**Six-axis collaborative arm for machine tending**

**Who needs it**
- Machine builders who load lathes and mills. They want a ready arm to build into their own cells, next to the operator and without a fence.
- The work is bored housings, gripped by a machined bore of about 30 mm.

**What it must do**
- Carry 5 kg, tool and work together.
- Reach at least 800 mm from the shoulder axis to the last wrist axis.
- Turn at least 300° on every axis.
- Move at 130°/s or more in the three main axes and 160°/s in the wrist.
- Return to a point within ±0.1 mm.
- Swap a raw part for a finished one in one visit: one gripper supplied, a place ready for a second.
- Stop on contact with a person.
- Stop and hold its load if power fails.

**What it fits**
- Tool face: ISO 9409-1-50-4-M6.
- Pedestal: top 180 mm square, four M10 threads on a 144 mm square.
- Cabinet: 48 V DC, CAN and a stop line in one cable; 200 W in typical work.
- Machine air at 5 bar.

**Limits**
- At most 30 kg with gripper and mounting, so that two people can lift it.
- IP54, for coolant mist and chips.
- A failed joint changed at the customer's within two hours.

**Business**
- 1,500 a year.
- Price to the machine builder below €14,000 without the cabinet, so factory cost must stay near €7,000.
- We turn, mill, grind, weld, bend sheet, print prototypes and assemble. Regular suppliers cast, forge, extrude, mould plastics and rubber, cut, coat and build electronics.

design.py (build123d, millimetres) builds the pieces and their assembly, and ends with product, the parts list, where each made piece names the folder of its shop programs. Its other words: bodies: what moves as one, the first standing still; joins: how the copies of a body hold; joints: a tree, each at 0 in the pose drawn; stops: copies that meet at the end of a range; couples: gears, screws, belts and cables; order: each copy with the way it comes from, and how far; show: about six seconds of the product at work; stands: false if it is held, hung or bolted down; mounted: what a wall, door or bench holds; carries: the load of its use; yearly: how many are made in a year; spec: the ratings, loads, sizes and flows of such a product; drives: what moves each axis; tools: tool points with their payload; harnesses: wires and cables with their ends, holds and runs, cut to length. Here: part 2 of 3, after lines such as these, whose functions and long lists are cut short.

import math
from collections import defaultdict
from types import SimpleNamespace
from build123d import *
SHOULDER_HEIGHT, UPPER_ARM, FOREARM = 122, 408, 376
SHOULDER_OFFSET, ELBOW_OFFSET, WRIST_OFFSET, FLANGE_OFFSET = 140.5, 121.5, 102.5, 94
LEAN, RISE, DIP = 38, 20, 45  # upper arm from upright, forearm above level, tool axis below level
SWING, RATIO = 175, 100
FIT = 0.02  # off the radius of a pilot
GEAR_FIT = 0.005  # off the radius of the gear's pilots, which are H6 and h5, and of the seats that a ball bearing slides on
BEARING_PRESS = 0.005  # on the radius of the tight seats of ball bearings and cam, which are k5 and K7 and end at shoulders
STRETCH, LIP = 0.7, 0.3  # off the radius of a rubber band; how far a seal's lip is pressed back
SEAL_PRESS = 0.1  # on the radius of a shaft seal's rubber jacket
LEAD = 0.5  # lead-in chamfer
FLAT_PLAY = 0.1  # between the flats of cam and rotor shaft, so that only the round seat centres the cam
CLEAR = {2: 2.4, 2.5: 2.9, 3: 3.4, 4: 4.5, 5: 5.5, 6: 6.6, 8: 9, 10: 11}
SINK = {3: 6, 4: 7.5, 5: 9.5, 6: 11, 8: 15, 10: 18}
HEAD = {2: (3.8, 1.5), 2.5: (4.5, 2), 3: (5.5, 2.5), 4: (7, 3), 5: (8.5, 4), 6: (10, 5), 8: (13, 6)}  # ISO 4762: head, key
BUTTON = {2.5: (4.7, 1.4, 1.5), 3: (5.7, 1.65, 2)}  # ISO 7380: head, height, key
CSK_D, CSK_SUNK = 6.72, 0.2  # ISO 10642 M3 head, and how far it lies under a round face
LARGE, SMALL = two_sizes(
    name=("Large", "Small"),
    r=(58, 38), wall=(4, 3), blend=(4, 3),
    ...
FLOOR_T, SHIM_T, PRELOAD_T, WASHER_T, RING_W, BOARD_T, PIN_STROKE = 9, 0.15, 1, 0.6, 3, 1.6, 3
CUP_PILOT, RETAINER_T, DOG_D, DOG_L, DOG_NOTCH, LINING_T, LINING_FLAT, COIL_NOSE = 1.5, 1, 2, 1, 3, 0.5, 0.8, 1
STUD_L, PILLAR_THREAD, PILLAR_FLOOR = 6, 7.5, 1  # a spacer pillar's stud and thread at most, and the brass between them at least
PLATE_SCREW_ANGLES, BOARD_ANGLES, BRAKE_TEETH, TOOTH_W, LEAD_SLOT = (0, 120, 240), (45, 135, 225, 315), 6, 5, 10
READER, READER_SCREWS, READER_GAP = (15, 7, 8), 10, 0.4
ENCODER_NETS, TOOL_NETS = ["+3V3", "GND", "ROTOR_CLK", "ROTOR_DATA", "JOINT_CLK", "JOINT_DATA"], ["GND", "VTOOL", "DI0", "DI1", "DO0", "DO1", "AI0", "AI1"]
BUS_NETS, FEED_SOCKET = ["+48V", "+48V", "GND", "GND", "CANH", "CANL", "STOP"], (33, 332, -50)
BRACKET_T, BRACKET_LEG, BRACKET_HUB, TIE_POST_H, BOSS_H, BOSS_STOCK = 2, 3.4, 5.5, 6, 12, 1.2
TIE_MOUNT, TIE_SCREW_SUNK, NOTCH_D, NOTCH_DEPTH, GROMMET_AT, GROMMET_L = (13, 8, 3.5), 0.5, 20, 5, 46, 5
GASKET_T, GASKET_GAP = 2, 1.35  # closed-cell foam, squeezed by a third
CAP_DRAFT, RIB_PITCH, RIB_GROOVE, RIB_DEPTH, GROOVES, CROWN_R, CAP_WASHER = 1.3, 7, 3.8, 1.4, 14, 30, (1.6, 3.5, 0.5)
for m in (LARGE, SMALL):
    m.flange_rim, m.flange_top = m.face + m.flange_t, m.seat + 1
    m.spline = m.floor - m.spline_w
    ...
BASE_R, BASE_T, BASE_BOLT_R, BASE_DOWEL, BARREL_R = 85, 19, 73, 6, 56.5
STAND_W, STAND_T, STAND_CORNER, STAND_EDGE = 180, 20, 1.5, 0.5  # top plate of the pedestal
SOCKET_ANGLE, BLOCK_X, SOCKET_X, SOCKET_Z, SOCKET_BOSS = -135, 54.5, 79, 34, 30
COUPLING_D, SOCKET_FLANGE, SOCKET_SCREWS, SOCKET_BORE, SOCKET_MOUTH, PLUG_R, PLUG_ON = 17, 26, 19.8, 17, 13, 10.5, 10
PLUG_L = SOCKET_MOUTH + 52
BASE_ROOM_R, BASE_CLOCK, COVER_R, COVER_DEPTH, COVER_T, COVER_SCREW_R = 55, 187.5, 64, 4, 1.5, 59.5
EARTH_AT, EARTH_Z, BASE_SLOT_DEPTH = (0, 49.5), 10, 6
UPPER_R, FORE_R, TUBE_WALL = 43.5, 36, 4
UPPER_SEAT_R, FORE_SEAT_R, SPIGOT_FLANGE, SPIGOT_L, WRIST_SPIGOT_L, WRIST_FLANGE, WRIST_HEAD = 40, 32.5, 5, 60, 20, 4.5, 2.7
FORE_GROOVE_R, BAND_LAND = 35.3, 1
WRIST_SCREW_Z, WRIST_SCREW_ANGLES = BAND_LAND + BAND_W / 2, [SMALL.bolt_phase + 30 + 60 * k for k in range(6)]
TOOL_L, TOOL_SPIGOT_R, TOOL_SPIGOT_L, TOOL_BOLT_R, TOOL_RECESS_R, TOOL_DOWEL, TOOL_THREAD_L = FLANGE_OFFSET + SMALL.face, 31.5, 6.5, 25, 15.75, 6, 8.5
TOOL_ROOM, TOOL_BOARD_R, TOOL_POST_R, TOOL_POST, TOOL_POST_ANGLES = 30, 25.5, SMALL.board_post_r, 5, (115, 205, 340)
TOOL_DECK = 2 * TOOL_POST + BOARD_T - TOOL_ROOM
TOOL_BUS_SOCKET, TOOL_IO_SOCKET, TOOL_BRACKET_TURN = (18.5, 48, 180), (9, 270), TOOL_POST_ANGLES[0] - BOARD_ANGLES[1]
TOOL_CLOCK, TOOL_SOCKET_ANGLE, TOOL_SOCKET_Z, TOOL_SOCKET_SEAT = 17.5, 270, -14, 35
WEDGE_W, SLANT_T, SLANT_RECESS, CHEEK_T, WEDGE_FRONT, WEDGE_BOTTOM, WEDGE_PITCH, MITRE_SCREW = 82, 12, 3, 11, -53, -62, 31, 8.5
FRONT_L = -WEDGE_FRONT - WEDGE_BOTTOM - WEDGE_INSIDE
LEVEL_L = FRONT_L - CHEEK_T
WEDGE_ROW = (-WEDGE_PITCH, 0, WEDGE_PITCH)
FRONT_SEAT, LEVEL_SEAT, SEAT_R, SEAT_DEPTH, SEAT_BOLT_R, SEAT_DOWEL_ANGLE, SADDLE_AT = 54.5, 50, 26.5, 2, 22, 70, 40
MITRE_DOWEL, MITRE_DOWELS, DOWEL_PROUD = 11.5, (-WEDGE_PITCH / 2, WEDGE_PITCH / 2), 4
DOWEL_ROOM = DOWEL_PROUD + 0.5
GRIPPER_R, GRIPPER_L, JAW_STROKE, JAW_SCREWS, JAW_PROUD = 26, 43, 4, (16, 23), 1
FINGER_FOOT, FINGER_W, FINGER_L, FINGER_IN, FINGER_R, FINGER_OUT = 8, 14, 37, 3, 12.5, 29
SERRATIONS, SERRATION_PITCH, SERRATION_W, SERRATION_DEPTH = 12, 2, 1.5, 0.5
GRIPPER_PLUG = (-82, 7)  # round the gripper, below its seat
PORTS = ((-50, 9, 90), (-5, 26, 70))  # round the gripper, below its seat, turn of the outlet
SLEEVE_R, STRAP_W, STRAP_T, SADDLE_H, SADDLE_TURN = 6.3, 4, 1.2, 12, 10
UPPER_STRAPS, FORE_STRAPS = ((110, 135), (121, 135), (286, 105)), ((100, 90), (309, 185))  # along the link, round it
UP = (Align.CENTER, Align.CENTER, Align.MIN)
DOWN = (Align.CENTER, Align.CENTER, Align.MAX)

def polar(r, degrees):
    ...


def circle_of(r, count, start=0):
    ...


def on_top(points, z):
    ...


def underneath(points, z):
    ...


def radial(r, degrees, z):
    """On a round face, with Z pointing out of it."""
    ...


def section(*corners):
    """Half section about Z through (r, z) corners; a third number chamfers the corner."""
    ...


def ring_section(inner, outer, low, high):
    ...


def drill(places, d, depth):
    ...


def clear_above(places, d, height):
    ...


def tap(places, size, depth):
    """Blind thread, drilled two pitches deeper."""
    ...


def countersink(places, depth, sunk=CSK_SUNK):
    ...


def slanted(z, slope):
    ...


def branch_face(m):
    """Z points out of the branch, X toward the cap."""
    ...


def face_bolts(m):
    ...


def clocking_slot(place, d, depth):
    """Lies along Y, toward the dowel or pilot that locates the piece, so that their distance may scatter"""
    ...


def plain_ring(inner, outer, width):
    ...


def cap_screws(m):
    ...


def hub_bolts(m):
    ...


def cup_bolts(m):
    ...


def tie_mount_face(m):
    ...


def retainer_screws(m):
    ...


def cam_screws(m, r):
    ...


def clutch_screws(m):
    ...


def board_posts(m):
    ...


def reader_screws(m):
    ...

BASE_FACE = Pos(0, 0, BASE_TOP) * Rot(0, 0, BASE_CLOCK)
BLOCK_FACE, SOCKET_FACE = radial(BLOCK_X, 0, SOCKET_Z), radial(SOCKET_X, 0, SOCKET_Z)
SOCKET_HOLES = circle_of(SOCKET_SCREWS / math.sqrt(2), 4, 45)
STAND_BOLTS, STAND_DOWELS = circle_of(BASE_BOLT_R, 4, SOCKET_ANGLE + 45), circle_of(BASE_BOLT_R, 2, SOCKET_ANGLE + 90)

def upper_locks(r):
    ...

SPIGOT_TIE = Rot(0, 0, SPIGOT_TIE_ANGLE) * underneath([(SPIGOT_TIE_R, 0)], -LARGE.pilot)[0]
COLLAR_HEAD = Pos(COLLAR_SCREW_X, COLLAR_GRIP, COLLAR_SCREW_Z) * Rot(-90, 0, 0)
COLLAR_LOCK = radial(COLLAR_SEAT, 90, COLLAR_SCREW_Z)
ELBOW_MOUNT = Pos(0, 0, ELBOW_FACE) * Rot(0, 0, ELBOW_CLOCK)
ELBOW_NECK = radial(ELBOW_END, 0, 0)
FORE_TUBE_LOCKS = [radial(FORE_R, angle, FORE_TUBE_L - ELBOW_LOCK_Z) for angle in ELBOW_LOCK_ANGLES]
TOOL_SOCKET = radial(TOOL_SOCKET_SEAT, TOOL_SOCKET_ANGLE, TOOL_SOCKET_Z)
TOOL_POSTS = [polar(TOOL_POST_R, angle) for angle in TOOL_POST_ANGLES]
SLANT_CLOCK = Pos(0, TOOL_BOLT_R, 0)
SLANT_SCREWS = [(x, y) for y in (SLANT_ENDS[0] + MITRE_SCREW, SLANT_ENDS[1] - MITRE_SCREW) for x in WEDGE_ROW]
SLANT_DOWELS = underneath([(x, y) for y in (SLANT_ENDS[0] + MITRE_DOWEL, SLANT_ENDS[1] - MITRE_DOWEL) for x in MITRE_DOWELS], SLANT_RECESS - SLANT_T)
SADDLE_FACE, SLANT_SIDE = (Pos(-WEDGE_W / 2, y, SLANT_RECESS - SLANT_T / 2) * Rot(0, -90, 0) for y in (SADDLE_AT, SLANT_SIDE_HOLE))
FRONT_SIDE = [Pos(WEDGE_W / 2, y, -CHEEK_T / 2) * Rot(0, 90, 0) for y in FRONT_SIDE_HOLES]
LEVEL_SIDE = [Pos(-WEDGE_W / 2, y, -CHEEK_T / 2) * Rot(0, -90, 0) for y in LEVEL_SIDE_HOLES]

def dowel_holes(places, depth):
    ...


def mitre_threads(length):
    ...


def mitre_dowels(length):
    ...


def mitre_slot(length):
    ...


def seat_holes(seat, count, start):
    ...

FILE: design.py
def cheek(length, seat):
    """A plate with a gripper's seat in its top face and a mitre at its far end."""
    with BuildPart() as plate:
        with BuildSketch(Plane.YZ):
            Polygon((0, 0), (0, -CHEEK_T), (length - CHEEK_T, -CHEEK_T), (length, 0), align=None)
        extrude(amount=WEDGE_W / 2, both=True)
        drill(on_top([(0, seat)], 0), 2 * SEAT_R, SEAT_DEPTH)
        drill(on_top(seat_holes(seat, 3, 90), 0), 4, CHEEK_T)
        drill(on_top(seat_holes(seat, 2, SEAT_DOWEL_ANGLE), 0), 3, CHEEK_T)
        drill(mitre_threads(length), 4, 14)
        dowel_holes(mitre_dowels(length), DOWEL_ROOM)
        clocking_slot(mitre_slot(length), 3, DOWEL_ROOM)
    return plate.part


def make_front_plate():
    with BuildPart() as plate:
        add(cheek(FRONT_L, FRONT_SEAT))
        tap(FRONT_SIDE, 3, 5)
        screws = on_top([(x, CHEEK_T / 2) for x in WEDGE_ROW], 0)
        drill(screws, CLEAR[5], CHEEK_T)
        drill(screws, SINK[5], 5.5)
    return plate.part


LEVEL_THREADS = [Pos(x, 0, -CHEEK_T / 2) * Rot(90, 0, 0) for x in WEDGE_ROW]
LEVEL_SLOT = Pos(*seat_holes(LEVEL_SEAT, 2, SEAT_DOWEL_ANGLE)[1], -SEAT_DEPTH) * Rot(0, 0, SEAT_DOWEL_ANGLE - 90)


def make_level_plate():
    with BuildPart() as plate:
        add(cheek(LEVEL_L, LEVEL_SEAT))
        clocking_slot(LEVEL_SLOT, 3, DOWEL_ROOM)
        tap(LEVEL_SIDE, 3, 5)
        tap(LEVEL_THREADS, 5, 12)
    return plate.part


SERRATION_FLOORS = [FINGER_L - SERRATION_PITCH * k - 0.5 for k in range(1, SERRATIONS + 1)]


def make_finger():  # three of them spread in the bore of the work, and their hardened ridges bite: 3 x 80 N x 0.35 hold twice the weight of 3.8 kg
    with BuildPart() as finger:
        with BuildSketch() as outline:
            Polygon((FINGER_IN, -2), (FINGER_IN + 3, -FINGER_W / 2), (FINGER_OUT, -FINGER_W / 2), (FINGER_OUT, FINGER_W / 2), (FINGER_IN + 3, FINGER_W / 2), (FINGER_IN, 2), align=None)
        extrude(amount=FINGER_FOOT)
        with BuildSketch():
            add(outline.sketch)
            Circle(FINGER_R, mode=Mode.INTERSECT)
        extrude(amount=FINGER_L)
        for z in SERRATION_FLOORS:
            revolve(ring_section(FINGER_R - SERRATION_DEPTH, FINGER_R + 1, z, z + SERRATION_W), Axis.Z, mode=Mode.SUBTRACT)
        drill(on_top([(x, 0) for x in JAW_SCREWS], FINGER_FOOT), CLEAR[3], FINGER_FOOT)
    return finger.part


# ---------------------------------------------------------------- bought parts
def key_socket(z, across, depth):
    with BuildSketch(Plane.XY.offset(z), mode=Mode.PRIVATE) as socket:
        RegularPolygon(across / 2, 6, major_radius=False)
    extrude(socket.sketch, amount=-depth, mode=Mode.SUBTRACT)


def make_screw(d, length):
    head, key = HEAD[d]
    with BuildPart() as screw:
        revolve(section((0, -length), (d / 2, -length), (d / 2, 0), (head / 2, 0), (head / 2, d, d / 10), (0, d)), Axis.Z)
        key_socket(d, key, d / 2)
    return screw.part


def make_button_screw(d, length):
    head, height, key = BUTTON[d]
    with BuildPart() as screw:
        revolve(section((0, -length), (d / 2, -length), (d / 2, 0), (head / 2, 0), (head / 2, 0.3), (0.4 * head, 0.7 * height), (0.25 * head, height), (0, height)), Axis.Z)
        key_socket(height, key, 1)
    return screw.part


def make_countersunk_screw(length):
    with BuildPart() as screw:
        revolve(section((0, -length), (1.5, -length), (1.5, 1.5 - CSK_D / 2), (CSK_D / 2, 0), (0, 0)), Axis.Z)
        key_socket(0, 2, 1.3)
    return screw.part


def make_set_screw():  # ISO 4028, with a dog point
    with BuildPart() as screw:
        revolve(section((0, -4), (DOG_D / 2, -4), (DOG_D / 2, DOG_L - 4), (1.5, DOG_L - 4, 0.2), (1.5, 0), (0, 0)), Axis.Z)
        key_socket(0, 1.5, 1.5)
    return screw.part


def make_dowel(d, length):
    with BuildPart() as pin:
        revolve(section((0, 0), (d / 2, 0, 0.3), (d / 2, length, 0.3), (0, length)), Axis.Z)
    return pin.part


def make_pull_dowel(d, length):  # a screw in its thread draws it out
    with BuildPart() as pin:
        add(make_dowel(d - FIT, length))
        drill([Pos(0, 0, length)], 2, 4)
    return pin.part


def standoff_ends(length):
    """Stud and thread. A short pillar has a short stud, so that two of them clamp a board before it bottoms"""
    return min(STUD_L, length), min(PILLAR_THREAD, length - PILLAR_FLOOR)


def make_standoff(d, length):
    stud, thread = standoff_ends(length)
    with BuildPart() as standoff:
        with BuildSketch():
            RegularPolygon((d + 2.5) / 2, 6, major_radius=False)
        extrude(amount=length)
        Cylinder(d / 2, stud, align=DOWN)
        drill([Pos(0, 0, length)], d, thread)
    return standoff.part


def o_ring_seats(m):
    """The middle of the grooves in the bearing's back and in both faces of the circular spline, which are three quarters of the cord deep."""
    half = 0.375 * m.cord
    return m.cup - 0.5 - half, m.spline + half, m.floor - half


def o_ring_groove(m, z):
    r = (m.o_ring + m.cord) / 2
    revolve(ring_section(r - 0.7 * m.cord, r + 0.7 * m.cord, z - 0.375 * m.cord, z + 0.375 * m.cord), Axis.Z, mode=Mode.SUBTRACT)


def make_o_ring(m):  # keeps the grease from the tie screws' holes
    with BuildPart() as ring:
        Torus((m.o_ring + m.cord) / 2, m.cord / 2)
    return ring.part


def inner_ring_holes(m):
    return underneath(hub_bolts(m), m.seat) + on_top(cup_bolts(m), m.cup_seat), m.hub_bolt, 2 * m.hub_bolt + 1.5


def make_roller_bearing_inner(m):  # with its rollers; 2.4 mm of steel lie between their race and the threads
    r, row = m.race_r - FIT, m.row
    with BuildPart() as ring:
        revolve(section((m.tube_r, m.seat, 0.3), (r, m.seat, 0.3), (r, row - m.roller), (r + m.roller, row), (r, row + m.roller), (r, m.cup),
                        (m.cup_boss_r, m.cup, 0.3), (m.cup_boss_r, m.cup_seat), (m.tube_r, m.cup_seat)), Axis.Z)
        drill(*inner_ring_holes(m))
    return ring.part


def make_roller_bearing_outer(m):
    r, row, front, back = m.race_r + 0.03, m.row, m.seat + 1.5, m.cup - 0.5
    with BuildPart() as ring:
        revolve(section((r + 2, front), (m.bearing_r - GEAR_FIT, front, 0.3), (m.bearing_r - GEAR_FIT, back, LEAD), (r, back), (r, row + m.roller), (r + m.roller, row), (r, row - m.roller), (r, front + 2.5), (r + 2, front + 2.5)), Axis.Z)
        heads = underneath(circle_of(m.tie_r, m.bolts), m.tie_head)
        drill(heads, CLEAR[m.bolt], back - m.tie_head)
        clear_above(heads, SINK[m.bolt], m.tie_head - front)
        o_ring_groove(m, o_ring_seats(m)[0])
    return ring.part


def make_lip_seal(inner, outer, width):  # its open side and lip face the grease
    with BuildPart() as seal:
        revolve(section((inner + 0.4, 0), (outer, 0), (outer, width), (outer - 0.6, width), (outer - 0.6, 0.8), (inner + 0.9, 0.8), (inner + 0.7, width), (inner, width), (inner - LIP, width - 0.6)), Axis.Z)
    return seal.part


def make_shaft_seal(m):
    return make_lip_seal(m.cam_neck_r, m.seal_r + SEAL_PRESS, m.seal_w)


def make_output_seal(m):
    return make_lip_seal(m.race_r - FIT, m.race_r + 2.03, 2.5)


def make_v_ring(m):  # its lip runs on the cam's hub
    r = m.tube_r - FIT
    with BuildPart() as seal:
        revolve(section((r - LIP, -3.5), (r + 2.5, -3.5), (r + 2.5, -2), (r + 1.4, -1.8), (r + 3.6, LIP), (r + 2.8, LIP), (r - LIP, -1.8)), Axis.Z)
    return seal.part


def make_flexspline(m):  # its boss is centred in the bearing; 200 fine teeth, drawn smooth
    r, wall, bore, boss = m.pitch_r - 0.15, 0.7, m.tube_r + 0.1, m.cup_boss_r - GEAR_FIT
    with BuildPart() as cup:
        revolve(section((bore, m.cup_seat + SHIM_T), (boss, m.cup_seat + SHIM_T), (boss, m.cup + 0.6), (r, m.cup + 0.6, 2), (r, m.floor - 0.3), (r - wall, m.floor - 0.3), (r - wall, m.cup + 0.6 + wall, 1.6),
                        (boss, m.cup + 0.6 + wall), (boss, m.cup + m.cup_boss), (bore, m.cup + m.cup_boss)), Axis.Z)
        drill(on_top(cup_bolts(m), m.cup + m.cup_boss), CLEAR[m.hub_bolt], m.cup_boss + CUP_PILOT)
    return cup.part


def friction_shim(m, inner, outer, bolts):
    """Bare steel faces would slip under the joint's peak torque"""
    with BuildPart() as shim:
        revolve(ring_section(inner, outer, 0, SHIM_T), Axis.Z)
        drill(on_top(bolts, SHIM_T), CLEAR[m.hub_bolt], SHIM_T)
    return shim.part


def make_cup_shim(m):
    return friction_shim(m, m.tube_r + 0.1, m.cup_boss_r - 0.25, cup_bolts(m))


def make_flange_shim(m):
    return friction_shim(m, m.tube_collar + 0.1, m.race_r - 0.5, hub_bolts(m))


def make_circular_spline(m):  # 202 teeth
    with BuildPart() as ring:
        revolve(section((m.pitch_r, m.spline), (m.spline_r - GEAR_FIT, m.spline, LEAD), (m.spline_r - GEAR_FIT, m.floor, LEAD), (m.pitch_r, m.floor)), Axis.Z)
        drill(on_top(circle_of(m.tie_r, m.bolts), m.floor), CLEAR[m.bolt], m.spline_w)
        for z in o_ring_seats(m)[1:]:
            o_ring_groove(m, z)
    return ring.part


def make_wave_generator(m):  # the cam's few tenths of ovality aren't drawn
    r, top, ball, row, hub = m.pitch_r - 0.95, m.floor - 0.3, 0.14 * m.pitch_r, 0.82 * m.pitch_r, m.spline - m.cam_hub
    with BuildPart() as cam:
        revolve(section((m.cam_bore, hub), (m.cam_hub_r, hub), (m.cam_hub_r, m.spline), (r, m.spline, LEAD), (r, top), (m.cam_bore, top)), Axis.Z)
        # its hardened neck is the seal's track, leads the lip on by a cone, and clamps the front bearing's inner ring
        revolve(section((m.cam_bore, top), (m.cam_neck_r, top), (m.cam_neck_r, m.front_bearing - 1.5), (m.cam_neck_r - 0.4, m.front_bearing), (m.cam_bore, m.front_bearing)), Axis.Z)
        revolve(ring_section(row - 0.4 * ball, row + 0.4 * ball, m.spline + 1, top), Axis.Z, mode=Mode.SUBTRACT)
        with Locations((0, 0, m.spline + m.spline_w / 2)):
            Torus(row, ball / 2)  # the flexible bearing's row of balls
        with Locations((0, 0, hub)):
            with PolarLocations(m.cam_flat + FLAT_PLAY, 2, 90):  # flats through its bore
                Box(m.cam_bore - m.cam_flat, 0.7 * m.cam_bore, m.front_bearing - hub, align=(Align.MIN, Align.CENTER, Align.MIN))
        drill(cam_screws(m, m.cam_hub_r), 3, m.cam_hub_r - m.cam_bore + 1)
    return cam.part


def make_stator_stack(m):  # 18 slots
    with BuildPart() as stack:
        revolve(ring_section(m.gap_r, m.stator_r, m.stack, m.stack + m.stack_l), Axis.Z)
        with Locations((0, 0, m.stack)):
            with PolarLocations(m.gap_r, 18):
                Box(2.4, 1.2, m.stack_l, align=UP, mode=Mode.SUBTRACT)
    return stack.part


def make_stator_windings(m):  # end windings and the three leads
    inner, outer, top = m.gap_r + 1.3, m.stator_r - 1.8, m.stack + m.stack_l
    with BuildPart() as windings:
        for root, tip in ((m.stack, m.stack - m.winding), (top, top + m.winding)):
            revolve(section((inner, root), (outer, root), (outer, tip, 1), (inner, tip, 1)), Axis.Z)
            with Locations((0, 0, tip)):
                with PolarLocations((inner + outer) / 2, 18):
                    Box(outer - inner + 2, 0.8, 1.5 * m.winding, mode=Mode.SUBTRACT)
        for x in (-m.lead_d - 0.5, 0, m.lead_d + 0.5):
            with Locations((x, outer - 1, m.lead_z)):
                Cylinder(m.lead_d / 2 - 0.1, m.lead_r - outer + 1, rotation=(-90, 0, 0), align=UP)
            with Locations((x, m.lead_r, m.plate_top)):
                Cylinder(m.lead_d / 2, m.plate_top - m.lead_z + m.lead_d / 2, align=DOWN)
    return windings.part


def make_magnet_rotor(m):  # 16 poles
    outer, low, length = m.gap_r - 0.6, m.stack - m.overhang, m.stack_l + 2 * m.overhang
    with BuildPart() as rotor:
        revolve(ring_section(m.rotor_bore, outer, low, low + length), Axis.Z)
        with Locations((0, 0, low)):
            with PolarLocations(outer, 16):
                Box(outer - m.rotor_bore, 0.5, length, align=UP, mode=Mode.SUBTRACT)
    return rotor.part


def ball_row(m):
    return m.journal_r + 0.32 * (m.ball_r - m.journal_r)


def make_ball_bearing_inner(m):
    with BuildPart() as ring:
        revolve(ring_section(m.journal_r, ball_row(m), 0, m.ball_w), Axis.Z)
        with Locations((0, 0, m.ball_w / 2)):
            Torus(ball_row(m), m.ball_w / 5)
    return ring.part


def make_ball_bearing_outer(m):
    inner = ball_row(m) + 0.05
    with BuildPart() as ring:
        revolve(section((inner, 0), (m.ball_r, 0, 0.3), (m.ball_r, m.ball_w, 0.3), (inner, m.ball_w)), Axis.Z)
        with Locations((0, 0, m.ball_w / 2)):
            Torus(ball_row(m), m.ball_w / 5 + 0.05, mode=Mode.SUBTRACT)
    return ring.part


def steady_row(m):
    return m.steady_bore + 0.4 * (m.steady_r - m.steady_bore)


def make_tube_bearing_inner(m):  # holds the output encoder's ring true to the rotor
    return plain_ring(m.steady_bore, steady_row(m), m.steady_w)


def make_tube_bearing_outer(m):
    return plain_ring(steady_row(m) + 0.05, m.steady_r, m.steady_w)


def pulling_threads(m):
    """An encoder's ring is set with weak retaining compound; for service a puller draws it off by these two M2 threads, with 1.5 kN at most."""
    return circle_of((m.steady_r + m.ring_r) / 2 + 0.25, 2)


def make_motor_ring(m):  # slides onto the ground journal up to the rear bearing
    low, bore, hub, top, seat = m.plate + m.ball_w, m.journal_r + BEARING_PRESS + GEAR_FIT, m.journal_r + 1.3, m.steady + m.steady_w, m.steady_r + GEAR_FIT
    with BuildPart() as ring:
        revolve(section((bore, low), (hub, low), (hub, m.steady - 0.4), (m.ring_r, m.steady - 0.4), (m.ring_r, top), (seat, top, 0.2), (seat, m.steady), (bore, m.tail)), Axis.Z)
        drill(on_top(pulling_threads(m), top), 2, top - m.tail)
    return ring.part


def make_output_ring(m):  # slides onto the tube up to its bearing, which lies against a shoulder
    low, bore, hub = m.steady + m.steady_w, m.steady_bore, m.steady_bore + 0.9
    with BuildPart() as ring:
        revolve(section((bore, low), (hub, low), (hub, m.tube_end - RING_W), (m.ring_r, m.tube_end - RING_W), (m.ring_r, m.tube_end), (bore, m.tube_end)), Axis.Z)
        drill(on_top(pulling_threads(m), m.tube_end), 2, RING_W)
    return ring.part


def make_wave_washer(m):  # preloads the rotor's bearings; drawn flat at its working height
    return plain_ring(m.ball_r - 2, m.ball_r - 0.3, WASHER_T)


def make_clutch_spring(m):  # a wave spring, drawn flat at its working height
    return plain_ring(m.brake_bore, m.brake_r - 0.5, m.spring_t)


def make_clutch_shim():  # DIN 988
    return plain_ring(LARGE.brake_bore, LARGE.brake_bore + 5, LARGE.spring_shim)


def make_solenoid(m):
    r, core = m.pin_d / 2 + 0.03, m.pin_d / 2 + 1.1
    with BuildPart() as coil:
        revolve(section((r, -m.plate_t - COIL_NOSE), (m.coil_thread / 2 - 1, -m.plate_t - COIL_NOSE), (m.coil_thread / 2 - 1, -m.plate_t), (m.coil_thread / 2, -m.plate_t), (m.coil_thread / 2, 0), (m.coil_d / 2, 0),
                        (m.coil_d / 2, m.coil_l, LEAD), (0, m.coil_l), (0, 8 + PIN_STROKE), (core, 8 + PIN_STROKE), (core, 1), (r, 1)), Axis.Z)
    return coil.part


def make_brake_pin(m):
    tip, r = m.brake + PIN_STROKE - m.plate_top, m.pin_d / 2
    with BuildPart() as pin:
        revolve(section((0, tip), (r, tip, 0.3), (r, 1 + PIN_STROKE), (r + 1, 1 + PIN_STROKE), (r + 1, 8 + PIN_STROKE), (0, 8 + PIN_STROKE)), Axis.Z)
    return pin.part


def make_encoder_reader():  # two sensors with a steel screen between them, each on lines of its own
    with BuildPart() as reader:
        Box(*READER, align=UP)
        heads = on_top([(-READER_SCREWS / 2, 0), (READER_SCREWS / 2, 0)], READER[2] - 2)
        drill(heads, CLEAR[2], READER[2])
        clear_above(heads, 4.2, 2)
    return reader.part


def make_tie_mount():
    with BuildPart() as mount:
        Box(*TIE_MOUNT, align=UP)
        with Locations((-4.8, 0, 1.9), (4.8, 0, 1.9)):
            Box(2, TIE_MOUNT[1], 1.2, mode=Mode.SUBTRACT)
        countersink([Pos(0, 0, TIE_MOUNT[2])], TIE_MOUNT[2], TIE_SCREW_SUNK)
    return mount.part


def make_base_grommet():
    return plain_ring(3.4, SOCKET_BORE / 2 + STRETCH, GROMMET_L)


def make_base_socket():
    with BuildPart() as socket:
        with BuildSketch():
            RectangleRounded(SOCKET_FLANGE, SOCKET_FLANGE, 3)
        extrude(amount=2.5)
        Cylinder(COUPLING_D / 2, SOCKET_MOUTH, align=UP)
        Cylinder(SOCKET_BORE / 2 - 0.1, 10, align=DOWN)
        drill(on_top(SOCKET_HOLES, 2.5), CLEAR[3], 2.5)
    return socket.part


def make_base_plug():
    with BuildPart() as plug:
        revolve(section((COUPLING_D / 2, SOCKET_MOUTH - PLUG_ON), (PLUG_R, SOCKET_MOUTH - PLUG_ON, LEAD), (PLUG_R, 23, LEAD), (9.5, 23), (9.5, 44, 1), (8, 44), (8, 48), (10, 48, LEAD), (10, 56, LEAD),
                        (7.5, 56), (7.5, PLUG_L), (0, PLUG_L), (0, SOCKET_MOUTH), (COUPLING_D / 2, SOCKET_MOUTH)), Axis.Z)
        with Locations((0, 0, 15)):
            with PolarLocations(PLUG_R + 0.2, 18):  # grip of the coupling nut
                Box(1.4, 1.6, 11, mode=Mode.SUBTRACT)
        with BuildSketch(Plane.XY.offset(PLUG_L - 7)):  # cable clamp
            SlotOverall(23, 8)
        extrude(amount=6)
    return plug.part


def make_tool_socket():
    with BuildPart() as socket:
        with BuildSketch():
            RegularPolygon(5, 6, major_radius=False)
        extrude(amount=3)
        Cylinder(4, 9, align=UP)
        Cylinder(4, 9.5, align=DOWN)
        drill([Pos(0, 0, 9)], 5.6, 5)
    return socket.part


JAW_ANGLES = (-90, 30, 150)
GRIPPER_DOWELS = on_top(circle_of(SEAT_BOLT_R, 2, 180 - SEAT_DOWEL_ANGLE), 0)  # 3 H7
GRIPPER_PORTS = [radial(GRIPPER_R - 0.5, angle, -depth) * Rot(0, 0, 180 - turn) for angle, depth, turn in PORTS]


def jaw_section(play):
    with BuildSketch(Plane.YZ, mode=Mode.PRIVATE) as tee:
        with Locations((0, 7 - GRIPPER_L)):
            Rectangle(13 + 2 * play, 6 + 2 * play)
        with Locations((0, -GRIPPER_L - JAW_PROUD)):
            Rectangle(8 + 2 * play, 6, align=(Align.CENTER, Align.MIN))
    return tee.sketch

def make_gripper_body():
    with BuildPart() as body:
        revolve(section((0, -GRIPPER_L), (GRIPPER_R, -GRIPPER_L, LEAD), (GRIPPER_R, 0, LEAD), (0, 0)), Axis.Z)
        for angle in JAW_ANGLES:
            extrude(Rot(0, 0, angle) * Pos(8, 0, 0) * jaw_section(0.03), amount=GRIPPER_R, mode=Mode.SUBTRACT)
            with Locations(Rot(0, 0, angle) * Pos(12 + JAW_STROKE / 2, 0, 10 - GRIPPER_L)):  # way of the jaw's wedge hook
                Box(6 + JAW_STROKE, 6.1, 5.1, align=UP, mode=Mode.SUBTRACT)
        screws = underneath(circle_of(SEAT_BOLT_R, 3, 90), 10 - GRIPPER_L)
        drill(screws, CLEAR[4], GRIPPER_L)
        clear_above(screws, 8.5, 10)
        drill(GRIPPER_DOWELS, 3, 10 - DOWEL_PROUD)
        drill([radial(GRIPPER_R, GRIPPER_PLUG[0], -GRIPPER_PLUG[1])], 3, 0.5)  # the plug of an air passage
        drill(GRIPPER_PORTS, 5, 5)
        clear_above(GRIPPER_PORTS, 9.6, 1)
    return body.part


def make_gripper_jaw():
    with BuildPart() as jaw:
        extrude(Pos(8, 0, 0) * jaw_section(0), amount=GRIPPER_R - 7)
        with Locations((12, 0, 10 - GRIPPER_L)):
            Box(6, 6, 5, align=UP)
        drill(underneath([(x, 0) for x in JAW_SCREWS], -GRIPPER_L - JAW_PROUD), 3, 6)
    return jaw.part


def make_air_fitting():
    with BuildPart() as fitting:
        revolve(section((0, -4), (2.5, -4), (2.5, 0), (4.5, 0), (4.5, 13, 1), (0, 13)), Axis.Z)
        with Locations(radial(0, 0, 7)):
            Cylinder(4.2, 17, align=UP)
    return fitting.part


def make_throttle_knob():
    with BuildPart() as knob:
        revolve(section((0, 13), (3.5, 13), (3.5, 16), (1.5, 16), (1.5, 19), (3, 19), (3, 24, LEAD), (0, 24)), Axis.Z)
    return knob.part


def make_hose_saddle():
    with BuildPart() as saddle:
        Box(11, 16, SADDLE_H, align=UP)
        fillet(saddle.edges().filter_by(Axis.Z), 2)
        with Locations((0, 0, SADDLE_H - 3)):
            Box(5, 16, 2, mode=Mode.SUBTRACT)
        drill([Pos(0, 0, 3)], CLEAR[4], 3)
        clear_above([Pos(0, 0, 3)], SINK[4], 11)
    return saddle.part


def make_strap(r):
    """A cable tie round a tube of radius r and the hose sleeve."""
    touch = math.degrees(math.acos((r - SLEEVE_R) / (r + SLEEVE_R)))
    with BuildPart() as strap:
        with BuildSketch():
            for grow, mode in ((STRAP_T, Mode.ADD), (0, Mode.SUBTRACT)):
                (x0, y0), (x1, y1) = polar(r + grow, touch), polar(SLEEVE_R + grow, touch)
                x1 += r + SLEEVE_R
                with BuildLine():
                    ThreePointArc((x0, y0), (-r - grow, 0), (x0, -y0))
                    Line((x0, -y0), (x1, -y1))
                    ThreePointArc((x1, -y1), (r + 2 * SLEEVE_R + grow, 0), (x1, y1))
                    Line((x1, y1), (x0, y0))
                make_face(mode=mode)
            with Locations(Rot(0, 0, -touch - 25) * Pos(r + 2.8, 0)):  # its lock
                Rectangle(4.5, 6)
        extrude(amount=STRAP_W / 2, both=True)
    return strap.part


# ---------------------------------------------------------------- where everything stands
def frame(origin, x, z):
    return Location(Plane(origin, x_dir=x, z_dir=z))


def heading(degrees):
    x, z = polar(1, degrees)
    return Vector(x, 0, z)


def point(place, x=0, y=0, z=0):
    return [round(v, 3) for v in (place * Pos(x, y, z)).position]


def way(place, x=0, y=0, z=1):
    return [round(v, 6) for v in (place * Pos(x, y, z)).position - place.position]


X, Y, Z = Vector(1, 0, 0), Vector(0, 1, 0), Vector(0, 0, 1)
UPPER_WAY, FORE_WAY, TOOL_BACK = heading(90 + LEAN), heading(RISE), Vector(0, *polar(1, DIP))
J1 = frame(Z * (STAND_T + SHOULDER_HEIGHT), -Y, Z)
J2 = frame(J1.position - Y * SHOULDER_OFFSET, UPPER_WAY, -Y)
J3 = frame(J2.position + UPPER_WAY * UPPER_ARM, -UPPER_WAY, -Y)
ELBOW = frame(J3.position + Y * ELBOW_OFFSET, FORE_WAY, -Y)
J4 = frame(ELBOW.position + FORE_WAY * FOREARM, -FORE_WAY, Y)
J5 = frame(J4.position - Y * WRIST_OFFSET, Y, -X)
J6 = frame(J5.position + X * WRIST_OFFSET, -X, TOOL_BACK)
BASE = Pos(0, 0, STAND_T) * Rot(0, 0, SOCKET_ANGLE)
TOOL = frame(J6.position + TOOL_BACK * SMALL.face, -X, TOOL_BACK)
SLANT = TOOL * Pos(0, 0, -TOOL_L)
WEDGE = SLANT * Rot(0, 0, 180) * Rot(45, 0, 0)
FRONT = WEDGE * frame((0, WEDGE_FRONT, WEDGE_BOTTOM), X, -Y)
LEVEL = WEDGE * frame((0, WEDGE_FRONT + CHEEK_T, WEDGE_BOTTOM), -X, -Z)
GRIPPER = WEDGE * Pos(0, WEDGE_FRONT + CHEEK_T + LEVEL_SEAT, WEDGE_BOTTOM + SEAT_DEPTH)

# joint, size, place, the housing's body, the output's body, the face that the output is screwed to, angle from the upright pose
MODULES = [
    ("base", LARGE, J1, "shoulder", "base", BASE * BASE_FACE, 0),
    ("shoulder", LARGE, J2, "upper arm", "shoulder", J1 * branch_face(LARGE), LEAN),
    ("elbow", LARGE, J3, "upper arm", "forearm", ELBOW * ELBOW_MOUNT, RISE - 90 - LEAN),
    ("wrist 1", SMALL, J4, "forearm", "wrist link 1", J5 * branch_face(SMALL), RISE),
    ("wrist 2", SMALL, J5, "wrist link 1", "wrist link 2", J6 * branch_face(SMALL), -DIP),
    ("wrist 3", SMALL, J6, "wrist link 2", "tool", TOOL * Rot(0, 0, TOOL_CLOCK), 0),
]
PLACES, BODIES, JOINS = defaultdict(list), defaultdict(list), []
JOINTS, COUPLES, DRIVES, STOPS = [], [], [], []


def put(piece, body, place):
    """One more copy of a piece; gives its name."""
    PLACES[piece].append(place)
    BODIES[body].append(f"{piece}-{len(PLACES[piece])}")
    return BODIES[body][-1]


def step(names, place=None, side=1, travel=160):
    names = [names] if isinstance(names, str) else names
    return {"put": names, "from": way(place, z=side), "travel": travel} if place else {"put": names}


def fasten(piece, body, place, spots, travel=30):
    """Screws that all go in the same way."""
    return step([put(piece, body, place * spot) for spot in spots], place * spots[0], travel=travel)


def group(name, steps, place=None, side=1, travel=160):
    return [{"group": name, "steps": steps}, step("@" + name, place, side, travel)]


def screw(d, length):
    return f"Screw M{d}x{length:g}"


def clock(m, body, face, host):
    spot = face * radial(m.dowel_floor, 0, -m.pilot / 2)
    dowel = put(f"Pull dowel {m.dowel}x{m.dowel_length}", body, spot)
    JOINS.append([dowel, host, "glue"])  # weak retaining compound keeps it in and seals its hole
    return step(dowel, spot, travel=25)


def module(joint, m, at, own, output, face, angle):
    """Places one joint module; gives its copies and the steps that build its drive, house it and close it."""
    # Its socket screws are class 12.9, all are set with medium threadlocker, and the gear is filled with grease
    out, fast, pin_body = face * Pos(0, 0, -m.face), f"{joint} rotor", f"{joint} brake pin"

    def part(piece, body, z=0, x=0):
        return put(f"{m.name} {piece}", body, (out if body == output else at) * Pos(x, 0, z))

    housing, carrier, case, plate = (part(piece, own) for piece in ("housing", "stator carrier", "gear case", "brake plate"))
    stack, windings, spline, outer_ring = (part(piece, own) for piece in ("stator", "windings", "circular spline", "roller bearing outer"))
    flange, tube, inner_ring, cup = (part(piece, output) for piece in ("output flange", "cable tube", "roller bearing inner", "flexspline"))
    shaft, magnets, cam = (part(piece, fast) for piece in ("rotor shaft", "magnet rotor", "wave generator"))
    front, rear = ([part("ball bearing inner", fast, z), part("ball bearing outer", own, z)] for z in (m.front_bearing, m.plate))
    shaft_seal, v_ring = put(f"{m.name} shaft seal", own, at * underneath([(0, 0)], m.floor + m.seal_w)[0]), part("V ring", output, m.spline - m.cam_hub)
    o_rings = [step(part("O ring", own, z), at) for z in o_ring_seats(m)]
    washers = [step(part("friction washer", fast, z), at) for z in (m.brake - LINING_T, m.brake + m.brake_t)]
    coil, pin = part("brake solenoid", own, m.plate_top, -m.pin_at), part("brake pin", pin_body, m.plate_top, -m.pin_at)
    motor_ring, output_ring = part("motor encoder ring", fast), part("output encoder ring", output)
    steady = [part("tube bearing inner", output, m.steady), part("tube bearing outer", fast, m.steady)]
    cap, gasket = part("cap", own), put(f"{m.name} gasket", own, at * Location(slanted(m.rim, m.rim_slope).offset(GASKET_GAP - GASKET_T)))
    reader = put("Encoder reader", own, at * Pos(0, m.reader_y, m.reader_z))
    board, bracket = part("drive board", own, m.board), part("cable bracket", own, m.board_top)
    band = put("Seam ring" if m is LARGE else "Wrist band", output, face)
    JOINS.extend([[stack, carrier, "glue"], [magnets, shaft, "glue"], [shaft_seal, carrier, "press"], [front[1], carrier, "press"], [rear[0], shaft, "press"], [cam, shaft, "press"], [gasket, cap, "glue"],
                  [tube, inner_ring, "glue"], [v_ring, tube, "press"], [motor_ring, shaft, "glue"], [output_ring, tube, "glue"], [band, flange, "press"]])  # the rubber rings grip by their stretch

    shim = [step(put("Clutch shim", fast, at * Pos(0, 0, m.spring_seat)), at)] if m.spring_shim else []
    rotor = [step(shaft), step(magnets, at, -1), washers[0], step(part("brake ring", fast, m.brake), at), washers[1], *shim, step(part("clutch spring", fast, m.clutch - m.spring_t), at),
             step(part("preload ring", fast, m.clutch), at), fasten(f"Button screw M2.5x{m.clutch_screw}", fast, at, on_top(clutch_screws(m), m.clutch + PRELOAD_T)), step(rear, at)]
    # The shaft slides through the front bearing. The cam is pressed on along its flats with the shaft's other end on the anvil, so no force crosses the balls
    motor = [step(carrier), step(shaft_seal, at, -1), step(front, at), step(part("bearing retainer", own, m.floor_top), at),
             fasten(f"Button screw M2.5x{8 if m is LARGE else 5}", own, at, on_top(retainer_screws(m), m.retainer + RETAINER_T), 60), step([stack, windings], at), *group(f"{joint} rotor", rotor, at),
             step(part("wave washer", own, m.plate + m.ball_w), at), step(plate, at),
             *(fasten("Countersunk screw M3x6", own, at, [radial(m.case_r - 0.2 - CSK_SUNK, a, m.plate + m.plate_t / 2)]) for a in PLATE_SCREW_ANGLES),
             step(cam, at, -1), *(fasten("Set screw M3x4", fast, at, [spot]) for spot in cam_screws(m, m.cam_flat + 4)), step(motor_ring, at), step([coil, pin], at)]
    posts, hub_screw = board_posts(m), screw(m.hub_bolt, 3 * m.hub_bolt + 1)
    drive = [step([inner_ring, outer_ring, part("output seal", own, m.seat + 1.5)]), step(tube, at, -1), step(part("cup shim", output, m.cup_seat), at), step(cup, at),
             fasten(hub_screw, output, out, on_top(cup_bolts(m), m.cup + m.cup_boss), 120),
             step(v_ring, at), o_rings[0], step(case, at), o_rings[1], step(spline, at), o_rings[2], *group(f"{joint} motor", motor, at),
             fasten(screw(m.bolt, m.tie_length), own, at, underneath(circle_of(m.tie_r, m.bolts), m.tie_head), 70), step(part("flange shim", output, m.seat - SHIM_T), at, -1), step(flange, at, -1),
             fasten(hub_screw, output, out, underneath(hub_bolts(m), m.face)),
             step(steady, at), step(output_ring, at), step(reader, at), fasten(screw(2, 10), own, at, on_top(reader_screws(m), m.reader_z + READER[2] - 2)),
             fasten(f"Standoff M{m.post_screw}x{m.board_post}", own, at, on_top(posts, m.plate_top)), step(board, at), step(bracket, at),
             fasten(screw(m.post_screw, 8), own, at, on_top(posts[::3], m.board_top) + on_top(posts[1:3], m.board_top + BRACKET_T))]
    shelf_screws = fasten(screw(m.bolt, 4 * m.bolt), own, at, on_top(circle_of(m.bolt_r, m.bolts, 30), m.shelf + m.shelf_t), 130)
    cap_washers = [fasten("Washer M3", own, at, on_top(cap_screws(m), m.top - m.cap_pocket))] if m is LARGE else []
    close = [fasten(f"Standoff M{m.post_screw}x{m.post}", own, at, [Rot(0, 0, a) * Pos(m.bolt_r, 0, m.boss) * Rot(0, 0, 30) for a in m.cap_angles], 60),
             *group(f"{joint} cap", [step(cap), step(gasket, at, -1, 40)], at, travel=60), *cap_washers,
             fasten(f"Button screw M{m.post_screw}x8", own, at, on_top(cap_screws(m), m.top - m.cap_pocket + CAP_WASHER[2] * len(cap_washers)))]

    carried = joint in ("base", "shoulder")  # these housings turn on their outputs
    # Each axis has its whole travel; poses in which links or the tool would meet are barred by the controller
    JOINTS.extend([
        {"name": joint, "type": "hinge", "on": output if carried else own, "moves": own if carried else output, "at": point(at, z=m.row), "axis": way(at), "range": [-SWING - angle, SWING - angle]},
        {"name": fast, "type": "hinge", "on": own, "moves": fast, "at": point(at), "axis": way(at)},
        {"name": f"{joint} brake", "type": "slide", "on": own, "moves": pin_body, "at": point(at, -m.pin_at, 0, m.plate_top), "axis": way(at, z=-1), "range": [0, PIN_STROKE], "holds_by": [coil, pin]}])
    STOPS.extend({"joint": f"{joint} brake", "at": end, "between": [pin, coil]} for end in (0, PIN_STROKE))
    COUPLES.append({"follows": fast, "drive": joint, "ratio": RATIO if carried else -RATIO, "between": [cam, cup], "unit": True})
    DRIVES.append({"joint": joint, "by": [stack, magnets], "rated": m.rated, "peak": m.peak, "speed": m.speed, "brake": True})
    return SimpleNamespace(joint=joint, m=m, at=at, face=face, own=own, output=output, housing=housing, carrier=carrier, board=board, bracket=bracket, windings=windings, coil=coil, reader=reader,
                           band=band, drive=drive, shelf_screws=shelf_screws, close=close, housed=shelf_screws["put"][0])


def mount(j, host):
    """A tested drive is screwed to the face that it turns."""
    return [*group(f"{j.joint} drive", j.drive, j.at, travel=40), clock(j.m, j.output, j.face, host),
            fasten(screw(j.m.bolt, 2 * j.m.bolt + 4), j.output, j.face, on_top(face_bolts(j.m), j.m.flange_t), 140), step(j.band, j.at)]


def house(j):
    """The housing slides over the drive. The arm parts here for service: cap and posts off, bus untied and unplugged, shelf screws out."""
    wall = j.at * tie_mount_face(j.m)
    j.tie_mount = put("Tie mount", j.own, wall)
    return [step(j.tie_mount, wall, travel=40), fasten("Countersunk screw M3x6", j.own, wall, [Pos(0, 0, TIE_MOUNT[2] - TIE_SCREW_SUNK)]), step(j.housing, j.at), j.shelf_screws]


def base_steps():
    face = BASE * SOCKET_FACE
    base, grommet = put("Base", "base", BASE), put("Base grommet", "base", BASE * radial(GROMMET_AT, 0, SOCKET_Z))
    JOINS.append([grommet, base, "press"])
    # The harness is soldered to the socket on the bench. Its free ends, crimped but not yet housed, go through block and base, and the slit grommet closes round it from inside
    return [step(base), *group("wired socket", [step(put("Base socket", "base", face)), step(put("Socket block", "base", BASE * BLOCK_FACE), face, -1, 40)], face, travel=60),
            fasten(screw(3, 35), "base", face, on_top(SOCKET_HOLES, 2.5), 50), step(grommet, face, -1, 20), fasten(screw(4, 8), "base", BASE, underneath([EARTH_AT], EARTH_Z - 0.8))]


def upper_arm_steps():
    faces = [at * branch_face(LARGE) for at in (J2, J3)]
    tube = put("Upper tube", "upper arm", faces[0] * Pos(0, 0, SPIGOT_FLANGE))
    spigots = [put("Tube spigot", "upper arm", face) for face in faces]
    JOINS.extend([spigot, tube, "glue"] for spigot in spigots)
    lower, upper = ([clock(LARGE, "upper arm", face, j.housing), fasten(screw(4, 12), "upper arm", face, on_top(face_bolts(LARGE), SPIGOT_FLANGE), 90)] for face, j in zip(faces, (j2, j3)))
    seat = faces[1] * SPIGOT_TIE
    j3.tie_mount = put("Tie mount", "upper arm", seat)
    with_mount = [step(spigots[1]), step(j3.tie_mount, seat, travel=20), fasten("Countersunk screw M3x8", "upper arm", seat, [Pos(0, 0, TIE_MOUNT[2] - TIE_SCREW_SUNK)])]
    steps = [step(spigots[0], faces[0]), *lower, step(tube, faces[0]), *group("elbow housing", [step(j3.housing), *group("elbow spigot", with_mount, faces[1]), *upper], faces[0]),
             *(fasten("Countersunk screw M3x8", "upper arm", face, [spot], 15) for face in faces for spot in upper_locks(UPPER_R - CSK_SUNK))]
    for face in faces:
        halves = [face, face * Rot(0, 0, 180)]
        steps += [step(put("Collar half", "upper arm", half), half * COLLAR_HEAD, travel=70) for half in halves]
        steps += [fasten(piece, "upper arm", half, [spot], 40) for piece, spot in ((screw(3, 10), COLLAR_HEAD), (screw(4, 12), COLLAR_LOCK)) for half in halves]
    return steps


def tool_flange_steps():
    board, post = TOOL_POST - TOOL_ROOM, f"Standoff M2.5x{TOOL_POST}"
    return [step(put("Tool flange", "tool", TOOL)), fasten(post, "tool", TOOL, on_top(TOOL_POSTS, -TOOL_ROOM), 45),
            step(put("Tool board", "tool", TOOL * Pos(0, 0, board)), TOOL), fasten(post, "tool", TOOL, on_top(TOOL_POSTS[:2], board + BOARD_T), 45),
            step(put("Small cable bracket", "tool", TOOL * Pos(0, 0, TOOL_DECK) * Rot(0, 0, TOOL_BRACKET_TURN)), TOOL),
            fasten(screw(2.5, 5), "tool", TOOL, on_top(TOOL_POSTS[:2], TOOL_DECK + BRACKET_T) + on_top(TOOL_POSTS[2:], board + BOARD_T), 45), fasten("Tool socket", "tool", TOOL, [TOOL_SOCKET])]


def forearm_steps():
    face = J4 * branch_face(SMALL)
    end = face * Pos(0, 0, WRIST_FLANGE)
    elbow, tube, ring = put("Elbow", "forearm", ELBOW), put("Forearm tube", "forearm", end), put("Elbow ring", "forearm", ELBOW * ELBOW_NECK)
    band = put("Forearm band", "forearm", end * Pos(0, 0, BAND_LAND))
    JOINS.extend([[elbow, tube, "glue"], [band, tube, "press"]])
    return [step(put("Wrist spigot", "forearm", face), face), clock(SMALL, "forearm", face, j4.housing), fasten("Button screw M3x8", "forearm", face, on_top(face_bolts(SMALL), WRIST_HEAD)),
            *group("forearm tube", [step(elbow), step(ring, face, -1), step(tube, face, -1),
                                    *(fasten("Countersunk screw M3x8", "forearm", end, [spot * Pos(0, 0, -CSK_SUNK)], 15) for spot in FORE_TUBE_LOCKS)], face),
            *(fasten("Countersunk screw M3x10", "forearm", end, [radial(FORE_GROOVE_R - CSK_SUNK, angle, WRIST_SCREW_Z)], 15) for angle in WRIST_SCREW_ANGLES),
            {"put": [band], "in_place": "opened"}]  # a closed ring that waits on the tube and is then slid over the screws


def gripper_steps():
    slant, dowel = put("Slant plate", "tool", SLANT), put("Dowel 6x12", "tool", SLANT * SLANT_CLOCK * Pos(0, 0, -6))
    body, level = put("Gripper body", "tool", GRIPPER), put("Level plate", "tool", LEVEL)
    mitre_pins = [put("Dowel 3x10", "tool", SLANT * spot * Pos(0, 0, DOWEL_PROUD - 10)) for spot in SLANT_DOWELS]
    seat_pins = [put("Dowel 3x10", "tool", GRIPPER * spot * Pos(0, 0, DOWEL_PROUD - 10)) for spot in GRIPPER_DOWELS]
    JOINS.extend([[dowel, "Tool flange-1", "press"]] + [[pin, slant, "press"] for pin in mitre_pins] + [[pin, body, "press"] for pin in seat_pins])
    jaws, fingers = [], []
    for k, angle in enumerate(JAW_ANGLES, 1):
        name, slide = f"jaw {k}", GRIPPER * Rot(0, 0, angle)
        foot = slide * underneath([(0, 0)], -GRIPPER_L - JAW_PROUD)[0]
        jaws.append(put("Gripper jaw", name, slide))
        fingers += [step(put("Finger", name, foot), foot, travel=50), fasten(screw(3, 12), name, foot, on_top([(x, 0) for x in JAW_SCREWS], FINGER_FOOT), 50)]
        JOINTS.append({"name": name, "type": "slide", "on": "tool", "moves": name, "at": point(slide, 17, 0, 7 - GRIPPER_L), "axis": way(slide, 1, 0, 0), "range": [0, JAW_STROKE]})
        STOPS.extend({"joint": name, "at": end, "between": [jaws[-1], body]} for end in (0, JAW_STROKE))
        DRIVES.append({"joint": name, "by": [body, jaws[-1]], "rated": 80, "peak": 95, "speed": 40})  # one piston moves all three jaws
    fittings = [step([put(piece, "tool", GRIPPER * port) for piece in ("Air fitting", "Throttle knob")], GRIPPER * port, travel=20) for port in GRIPPER_PORTS]
    return [step(dowel, SLANT, -1, 30), *group("slant plate", [step(slant), step(mitre_pins, SLANT, -1)], SLANT, -1, 30), fasten(screw(6, 16), "tool", SLANT, underneath(circle_of(TOOL_BOLT_R, 4, 45), SLANT_RECESS - SLANT_T)),
            step(level, SLANT, -1, 40), step(put("Front plate", "tool", FRONT), SLANT, -1, 40),
            fasten(screw(4, 12), "tool", SLANT, on_top(SLANT_SCREWS, SLANT_RECESS - 6)), fasten(screw(5, 16), "tool", FRONT, on_top([(x, CHEEK_T / 2) for x in WEDGE_ROW], -5.5)),
            *group("gripper", [step([body, *jaws]), step(seat_pins, GRIPPER), *fittings, *fingers], GRIPPER, -1, 30), fasten(screw(4, 40), "tool", GRIPPER, underneath(circle_of(SEAT_BOLT_R, 3, 90), 10 - GRIPPER_L), 90),
            fasten("Hose saddle", "tool", SLANT, [SADDLE_FACE * Rot(0, 0, SADDLE_TURN)]), fasten(screw(4, 8), "tool", SLANT, [SADDLE_FACE * Pos(0, 0, 3)])]


STRAPS = [("Upper strap", "upper arm", "Upper tube-1", UPPER_R, J2 * branch_face(LARGE) * Pos(0, 0, along - LARGE.branch) * Rot(0, 0, -turn)) for along, turn in UPPER_STRAPS]
STRAPS += [("Forearm strap", "forearm", "Forearm tube-1", FORE_R, ELBOW * frame((along, 0, 0), Z, X) * Rot(0, 0, -turn)) for along, turn in FORE_STRAPS]


def installation_steps():
    face = BASE * SOCKET_FACE
    straps = [put(piece, body, place) for piece, body, _, _, place in STRAPS]
    JOINS.extend([name, strap[2], "tie"] for name, strap in zip(straps, STRAPS))
    stand, dowels = put("Stand plate", "base", Pos()), [put("Dowel 6x12", "base", spot) for spot in on_top(STAND_DOWELS, STAND_T - 7)]
    JOINS.extend([dowel, stand, "press"] for dowel in dowels)
    return [step(put("Base cover", "base", BASE * Pos(0, 0, COVER_DEPTH - COVER_T)), BASE, -1, 20),
            fasten("Button screw M3x8", "base", BASE, underneath(circle_of(COVER_SCREW_R, 4), COVER_DEPTH - COVER_T)),
            *group("stand", [step(stand), step(dowels, BASE)], BASE, -1, 30),
            *({"put": [put(screw(8, 30), "base", Pos(x, y, STAND_T + BASE_T - 3))], "path": [[0, 0, 34], [x + 3 * y, y - 3 * x, 0]]} for x, y in STAND_BOLTS),
            step(put("Base plug", "base", face), face, travel=30),
            *gripper_steps(), {"put": straps, "in_place": "tied"}]


ORDER = base_steps()
j1, j2, j3, j4, j5, j6 = ARM = [module(*row) for row in MODULES]
ORDER += [*mount(j1, "Base-1"), *house(j1), *mount(j2, j1.housing), *house(j2), *upper_arm_steps()]
ORDER += group("forearm and wrist", [*tool_flange_steps(), *mount(j6, "Tool flange-1"), *house(j6), *mount(j5, j6.housing), *house(j5), *mount(j4, j5.housing), *house(j4),
                                     *forearm_steps(), *mount(j3, "Elbow-1")], J3, -1)
ORDER += [j3.shelf_screws, *(each for j in ARM for each in j.close), *installation_steps()]


# ---------------------------------------------------------------- wiring
# Rails: 48 V from the control cabinet, on two wires and two contacts each way: 4 A as a rule, 16 A without end (the cabinet's fuse) and 32 A for a second.
# The cabinet's braking resistor hangs on the arm's side of its contactors. Fuses on the boards: 15 A a large drive, 6 A for the whole wrist, 3 A a small drive, 1 A for the tool.
# STOP is a second 48 V line (fuse 2 A) that the cabinet's stop circuit opens. Behind 0.5 A on each board (VSAFE) it alone feeds the brake's solenoid and the gate drivers' 12 V,
# so without it the bridges go dead and the brakes fall in, whatever the controllers do, and no motor can feed it.
# Each board makes its own 3.3 V, 0.15 A by a step-down converter; the tool board gives the tool 0, 12 or 24 V at 0.8 A.
# The bus (48 V, ground, CAN pair, STOP) runs from the base socket through each hollow shaft, from board to board, to the tool board. Earth ends on the base.
# In each joint: motor (9.4 A large, 1.6 A small) on the three-phase bridge at J3, brake solenoid on the switch at J4, both encoders on J5.
# Six air hoses, two for the gripper and four spare, come from valves at the machine, in a sleeve that is tied along the outside of the arm.
def plug(board, ref, **more):
    return {"board": board, "ref": ref, **more}


def terminal(on, by, place, **more):
    """An end whose wires leave along the Z of its place, in a row along X."""
    return {"on": on, "by": by, "at": point(place), "out": way(place), "row": way(place, 1, 0, 0), **more}


def hold(place, **how):
    return {**how, "at": point(place), "along": way(place)}


def leads(j):
    """The leads of a joint's motor, brake and encoder reader"""
    m, at, k = j.m, j.at, int(j.m is SMALL)
    phases = [(f"MOTOR_{name}", f"{('AWG16', 'AWG22')[k]} PTFE {colour}", m.motor_amps) for name, colour in zip("UVW", ("red", "yellow", "blue"))]
    signals = [(net, f"AWG30 PTFE {colour}", 0.1) for net, colour in zip(ENCODER_NETS, ("red", "black", "yellow", "green", "white", "blue"))]
    units = [("motor", j.windings, Pos(0, m.lead_r, m.plate_top) * Rot(0, 0, 180 * k), m.lead_d + 0.5, "J3", phases, [], (23, 36)),
             ("brake", j.coil, Pos(-m.pin_at, 0, m.plate_top + m.coil_l) * Rot(0, 0, -90), 2, "J4", [("VSAFE", "AWG28 PTFE red", 0.05), ("BRAKE", "AWG28 PTFE white", 0.05)], [], (22, 28)),
             ("encoder", j.reader, Pos(0, m.reader_y - READER[1] / 2, m.reader_z + 3) * Rot(90, 0, 0), 1.25, "J5", signals, [point(at, 0, 2 - m.board_r, m.board)], (55, 27))]
    return [{"name": f"{j.joint} {name}", "after": j.shelf_screws["put"][0], "ends": {name: terminal(unit, "lead", at * place, pitch=pitch), "drive": plug(j.board, ref)},
             "runs": [[name, length[k], *via, "drive"]], "wires": [[net, f"{name}.{pin}", f"drive.{pin}", wire, amps] for pin, (net, wire, amps) in enumerate(wires, 1)]}
            for name, unit, place, pitch, ref, wires, via, length in units]


def bus_wires(power, signal, amps, plus="+48V"):
    rows = [(plus, f"{power} red", amps / 2)] * 2 + [("GND", f"{power} black", amps / 2)] * 2
    rows += [(net, f"{signal} flex {colour}", load) for net, colour, load in (("CANH", "yellow", 0.05), ("CANL", "green", 0.05), ("STOP", "orange", 0.35))]
    return [[net, f"from.{pin}", f"to.{pin}", wire, load] for pin, (net, wire, load) in enumerate(rows, 1)]


def at_shaft(j, ref="J1"):
    """The socket by the hollow shaft, and the tie over the shaft."""
    return SimpleNamespace(end=plug(j.board, ref, fitted_in_place=True, keyed="by length"), hold=hold(j.at * Pos(0, 0, j.m.board_top + BRACKET_T + TIE_POST_H / 2), tie=j.bracket),
                           tail=45 if j.m is LARGE else 24, before=[], beyond=[point(j.at, z=j.m.face)])


def at_branch(j):
    """The socket by the branch, and the tie on the motor's wall below it."""
    m, r, side = j.m, j.m.case_r + TIE_MOUNT[2] + j.m.bundle_r, j.at * Rot(0, 0, j.m.mount_angle)
    return SimpleNamespace(end=plug(j.board, "J2", keyed="by length"), hold=hold(side * Pos(r, 0, m.mount_z + 4.8), tie=j.tie_mount, after=j.housed),
                           tail=33 if m is LARGE else 44, before=[over_edge(j)], beyond=[point(side, r + 2, 0, m.mount_z / 2)])


def at_elbow():
    """The elbow's socket, and the tie at the tube's mouth below it, which is closed through the empty housing before the drive goes in."""
    tie = J3 * branch_face(LARGE) * SPIGOT_TIE * Pos(-TIE_MOUNT[0] / 2 - LARGE.bundle_r - 0.4, 0, TIE_MOUNT[2] / 2)
    return SimpleNamespace(end=plug(j3.board, "J2", keyed="by length"), hold=hold(tie, tie=j3.tie_mount, after="@elbow housing"), tail=55, before=[over_edge(j3)], beyond=[])


def over_edge(j):
    return point(j.at, *polar(j.m.case_r + 3.5, 0.8 * j.m.outer_socket[1]), j.m.board - 1)


def bus(name, after, start, end, length, wires, via=(), cover="twisted"):
    """One section of the bus: fine-stranded wires, laid up loosely with the CAN pair side by side, that take the joint's turn between two holds"""
    return {"name": f"bus, {name}", "after": after, "ends": {"from": start.end, "to": end.end}, "holds": {"first": start.hold, "second": end.hold}, "wires": wires,
            "runs": [["from", start.tail, *start.before, "first"], {"via": ["first", length, *start.beyond, *via, *end.beyond, "second"], "cover": cover}, ["second", end.tail, *end.before, "to"]]}


def base_bus():
    back = BASE * SOCKET_FACE * Pos(0, 0, -10) * Rot(180, 0, 90)
    cups = {str(pin): point(back, x, y) for pin, (x, y) in enumerate([*circle_of(4.5, 7), (0, 0)], 1)}
    socket = SimpleNamespace(end=terminal("Base socket-1", "solder", back, pins=cups, after="Base socket-1"),
                             hold=hold(BASE * radial(GROMMET_AT + GROMMET_L / 2, 0, SOCKET_Z), by="Base grommet-1", after="Base grommet-1"), tail=20, before=[], beyond=[])
    run = bus("base", j1.housed, socket, at_shaft(j1), 193, bus_wires("AWG18 silicone", "AWG22", 16))
    run["ends"]["earth"] = terminal("Base-1", "ring M4", BASE * frame((*EARTH_AT, EARTH_Z), -Z, -Y))
    run["runs"].append(["first", 72, "earth"])
    run["wires"].append(["PE", "from.8", "earth.1", "AWG18 silicone green-yellow"])
    return run


def at_tool():
    """The tool board's socket, and the tie on the bracket over it, which takes the twist of wrist 3."""
    tie = TOOL * Pos(0, 0, TOOL_DECK + BRACKET_T + TIE_POST_H / 2)
    return SimpleNamespace(end=plug("Tool board-1", "J1", after="Tool board-1"), hold=hold(tie, tie="Small cable bracket-4", after="Tool socket-1"), tail=12, before=[], beyond=[])


def tool_leads():
    socket = terminal("Tool socket-1", "lead", TOOL * TOOL_SOCKET * Pos(0, 0, -9.5) * Rot(180, 0, -90), pitch=0.8)
    colours = ("white", "brown", "green", "yellow", "grey", "pink", "blue", "red")  # pins 1 to 8 of an M8 socket, DIN 47100
    return {"name": "tool socket", "after": "Tool socket-1", "ends": {"socket": socket, "board": plug("Tool board-1", "J2", fitted_in_place=True)}, "runs": [["socket", 14, "board"]],
            "wires": [[net, f"socket.{pin}", f"board.{pin}", f"AWG28 PTFE {colour}", 0.8 if pin < 3 else 0.1] for pin, (net, colour) in enumerate(zip(TOOL_NETS, colours), 1)]}


def robot_cable():
    kinds = [("red 1.5 mm2", 8)] * 2 + [("black 1.5 mm2", 8)] * 2 + [("yellow 0.34 mm2", 0.05), ("green 0.34 mm2", 0.05), ("orange 0.34 mm2", 0.35), ("green-yellow 1.5 mm2", 0)]
    cores = [[net, str(pin), str(pin), *kind] for pin, (net, kind) in enumerate(zip([*BUS_NETS, "PE"], kinds), 1)]
    return {"name": "robot cable", "runs": [["arm", 175, "cabinet"]], "cables": [{"kind": "8x1 screened cable", "d": 10, "from": "arm", "to": "cabinet", "cores": cores}],
            "ends": {"arm": terminal("Base socket-1", "M17 8", BASE * SOCKET_FACE * Pos(0, 0, PLUG_L), drawn="Base plug-1"), "cabinet": {"by": "open", "at": point(BASE, 300, 0, 6 - STAND_T), "out": way(BASE, -1, 0, 0)}}}
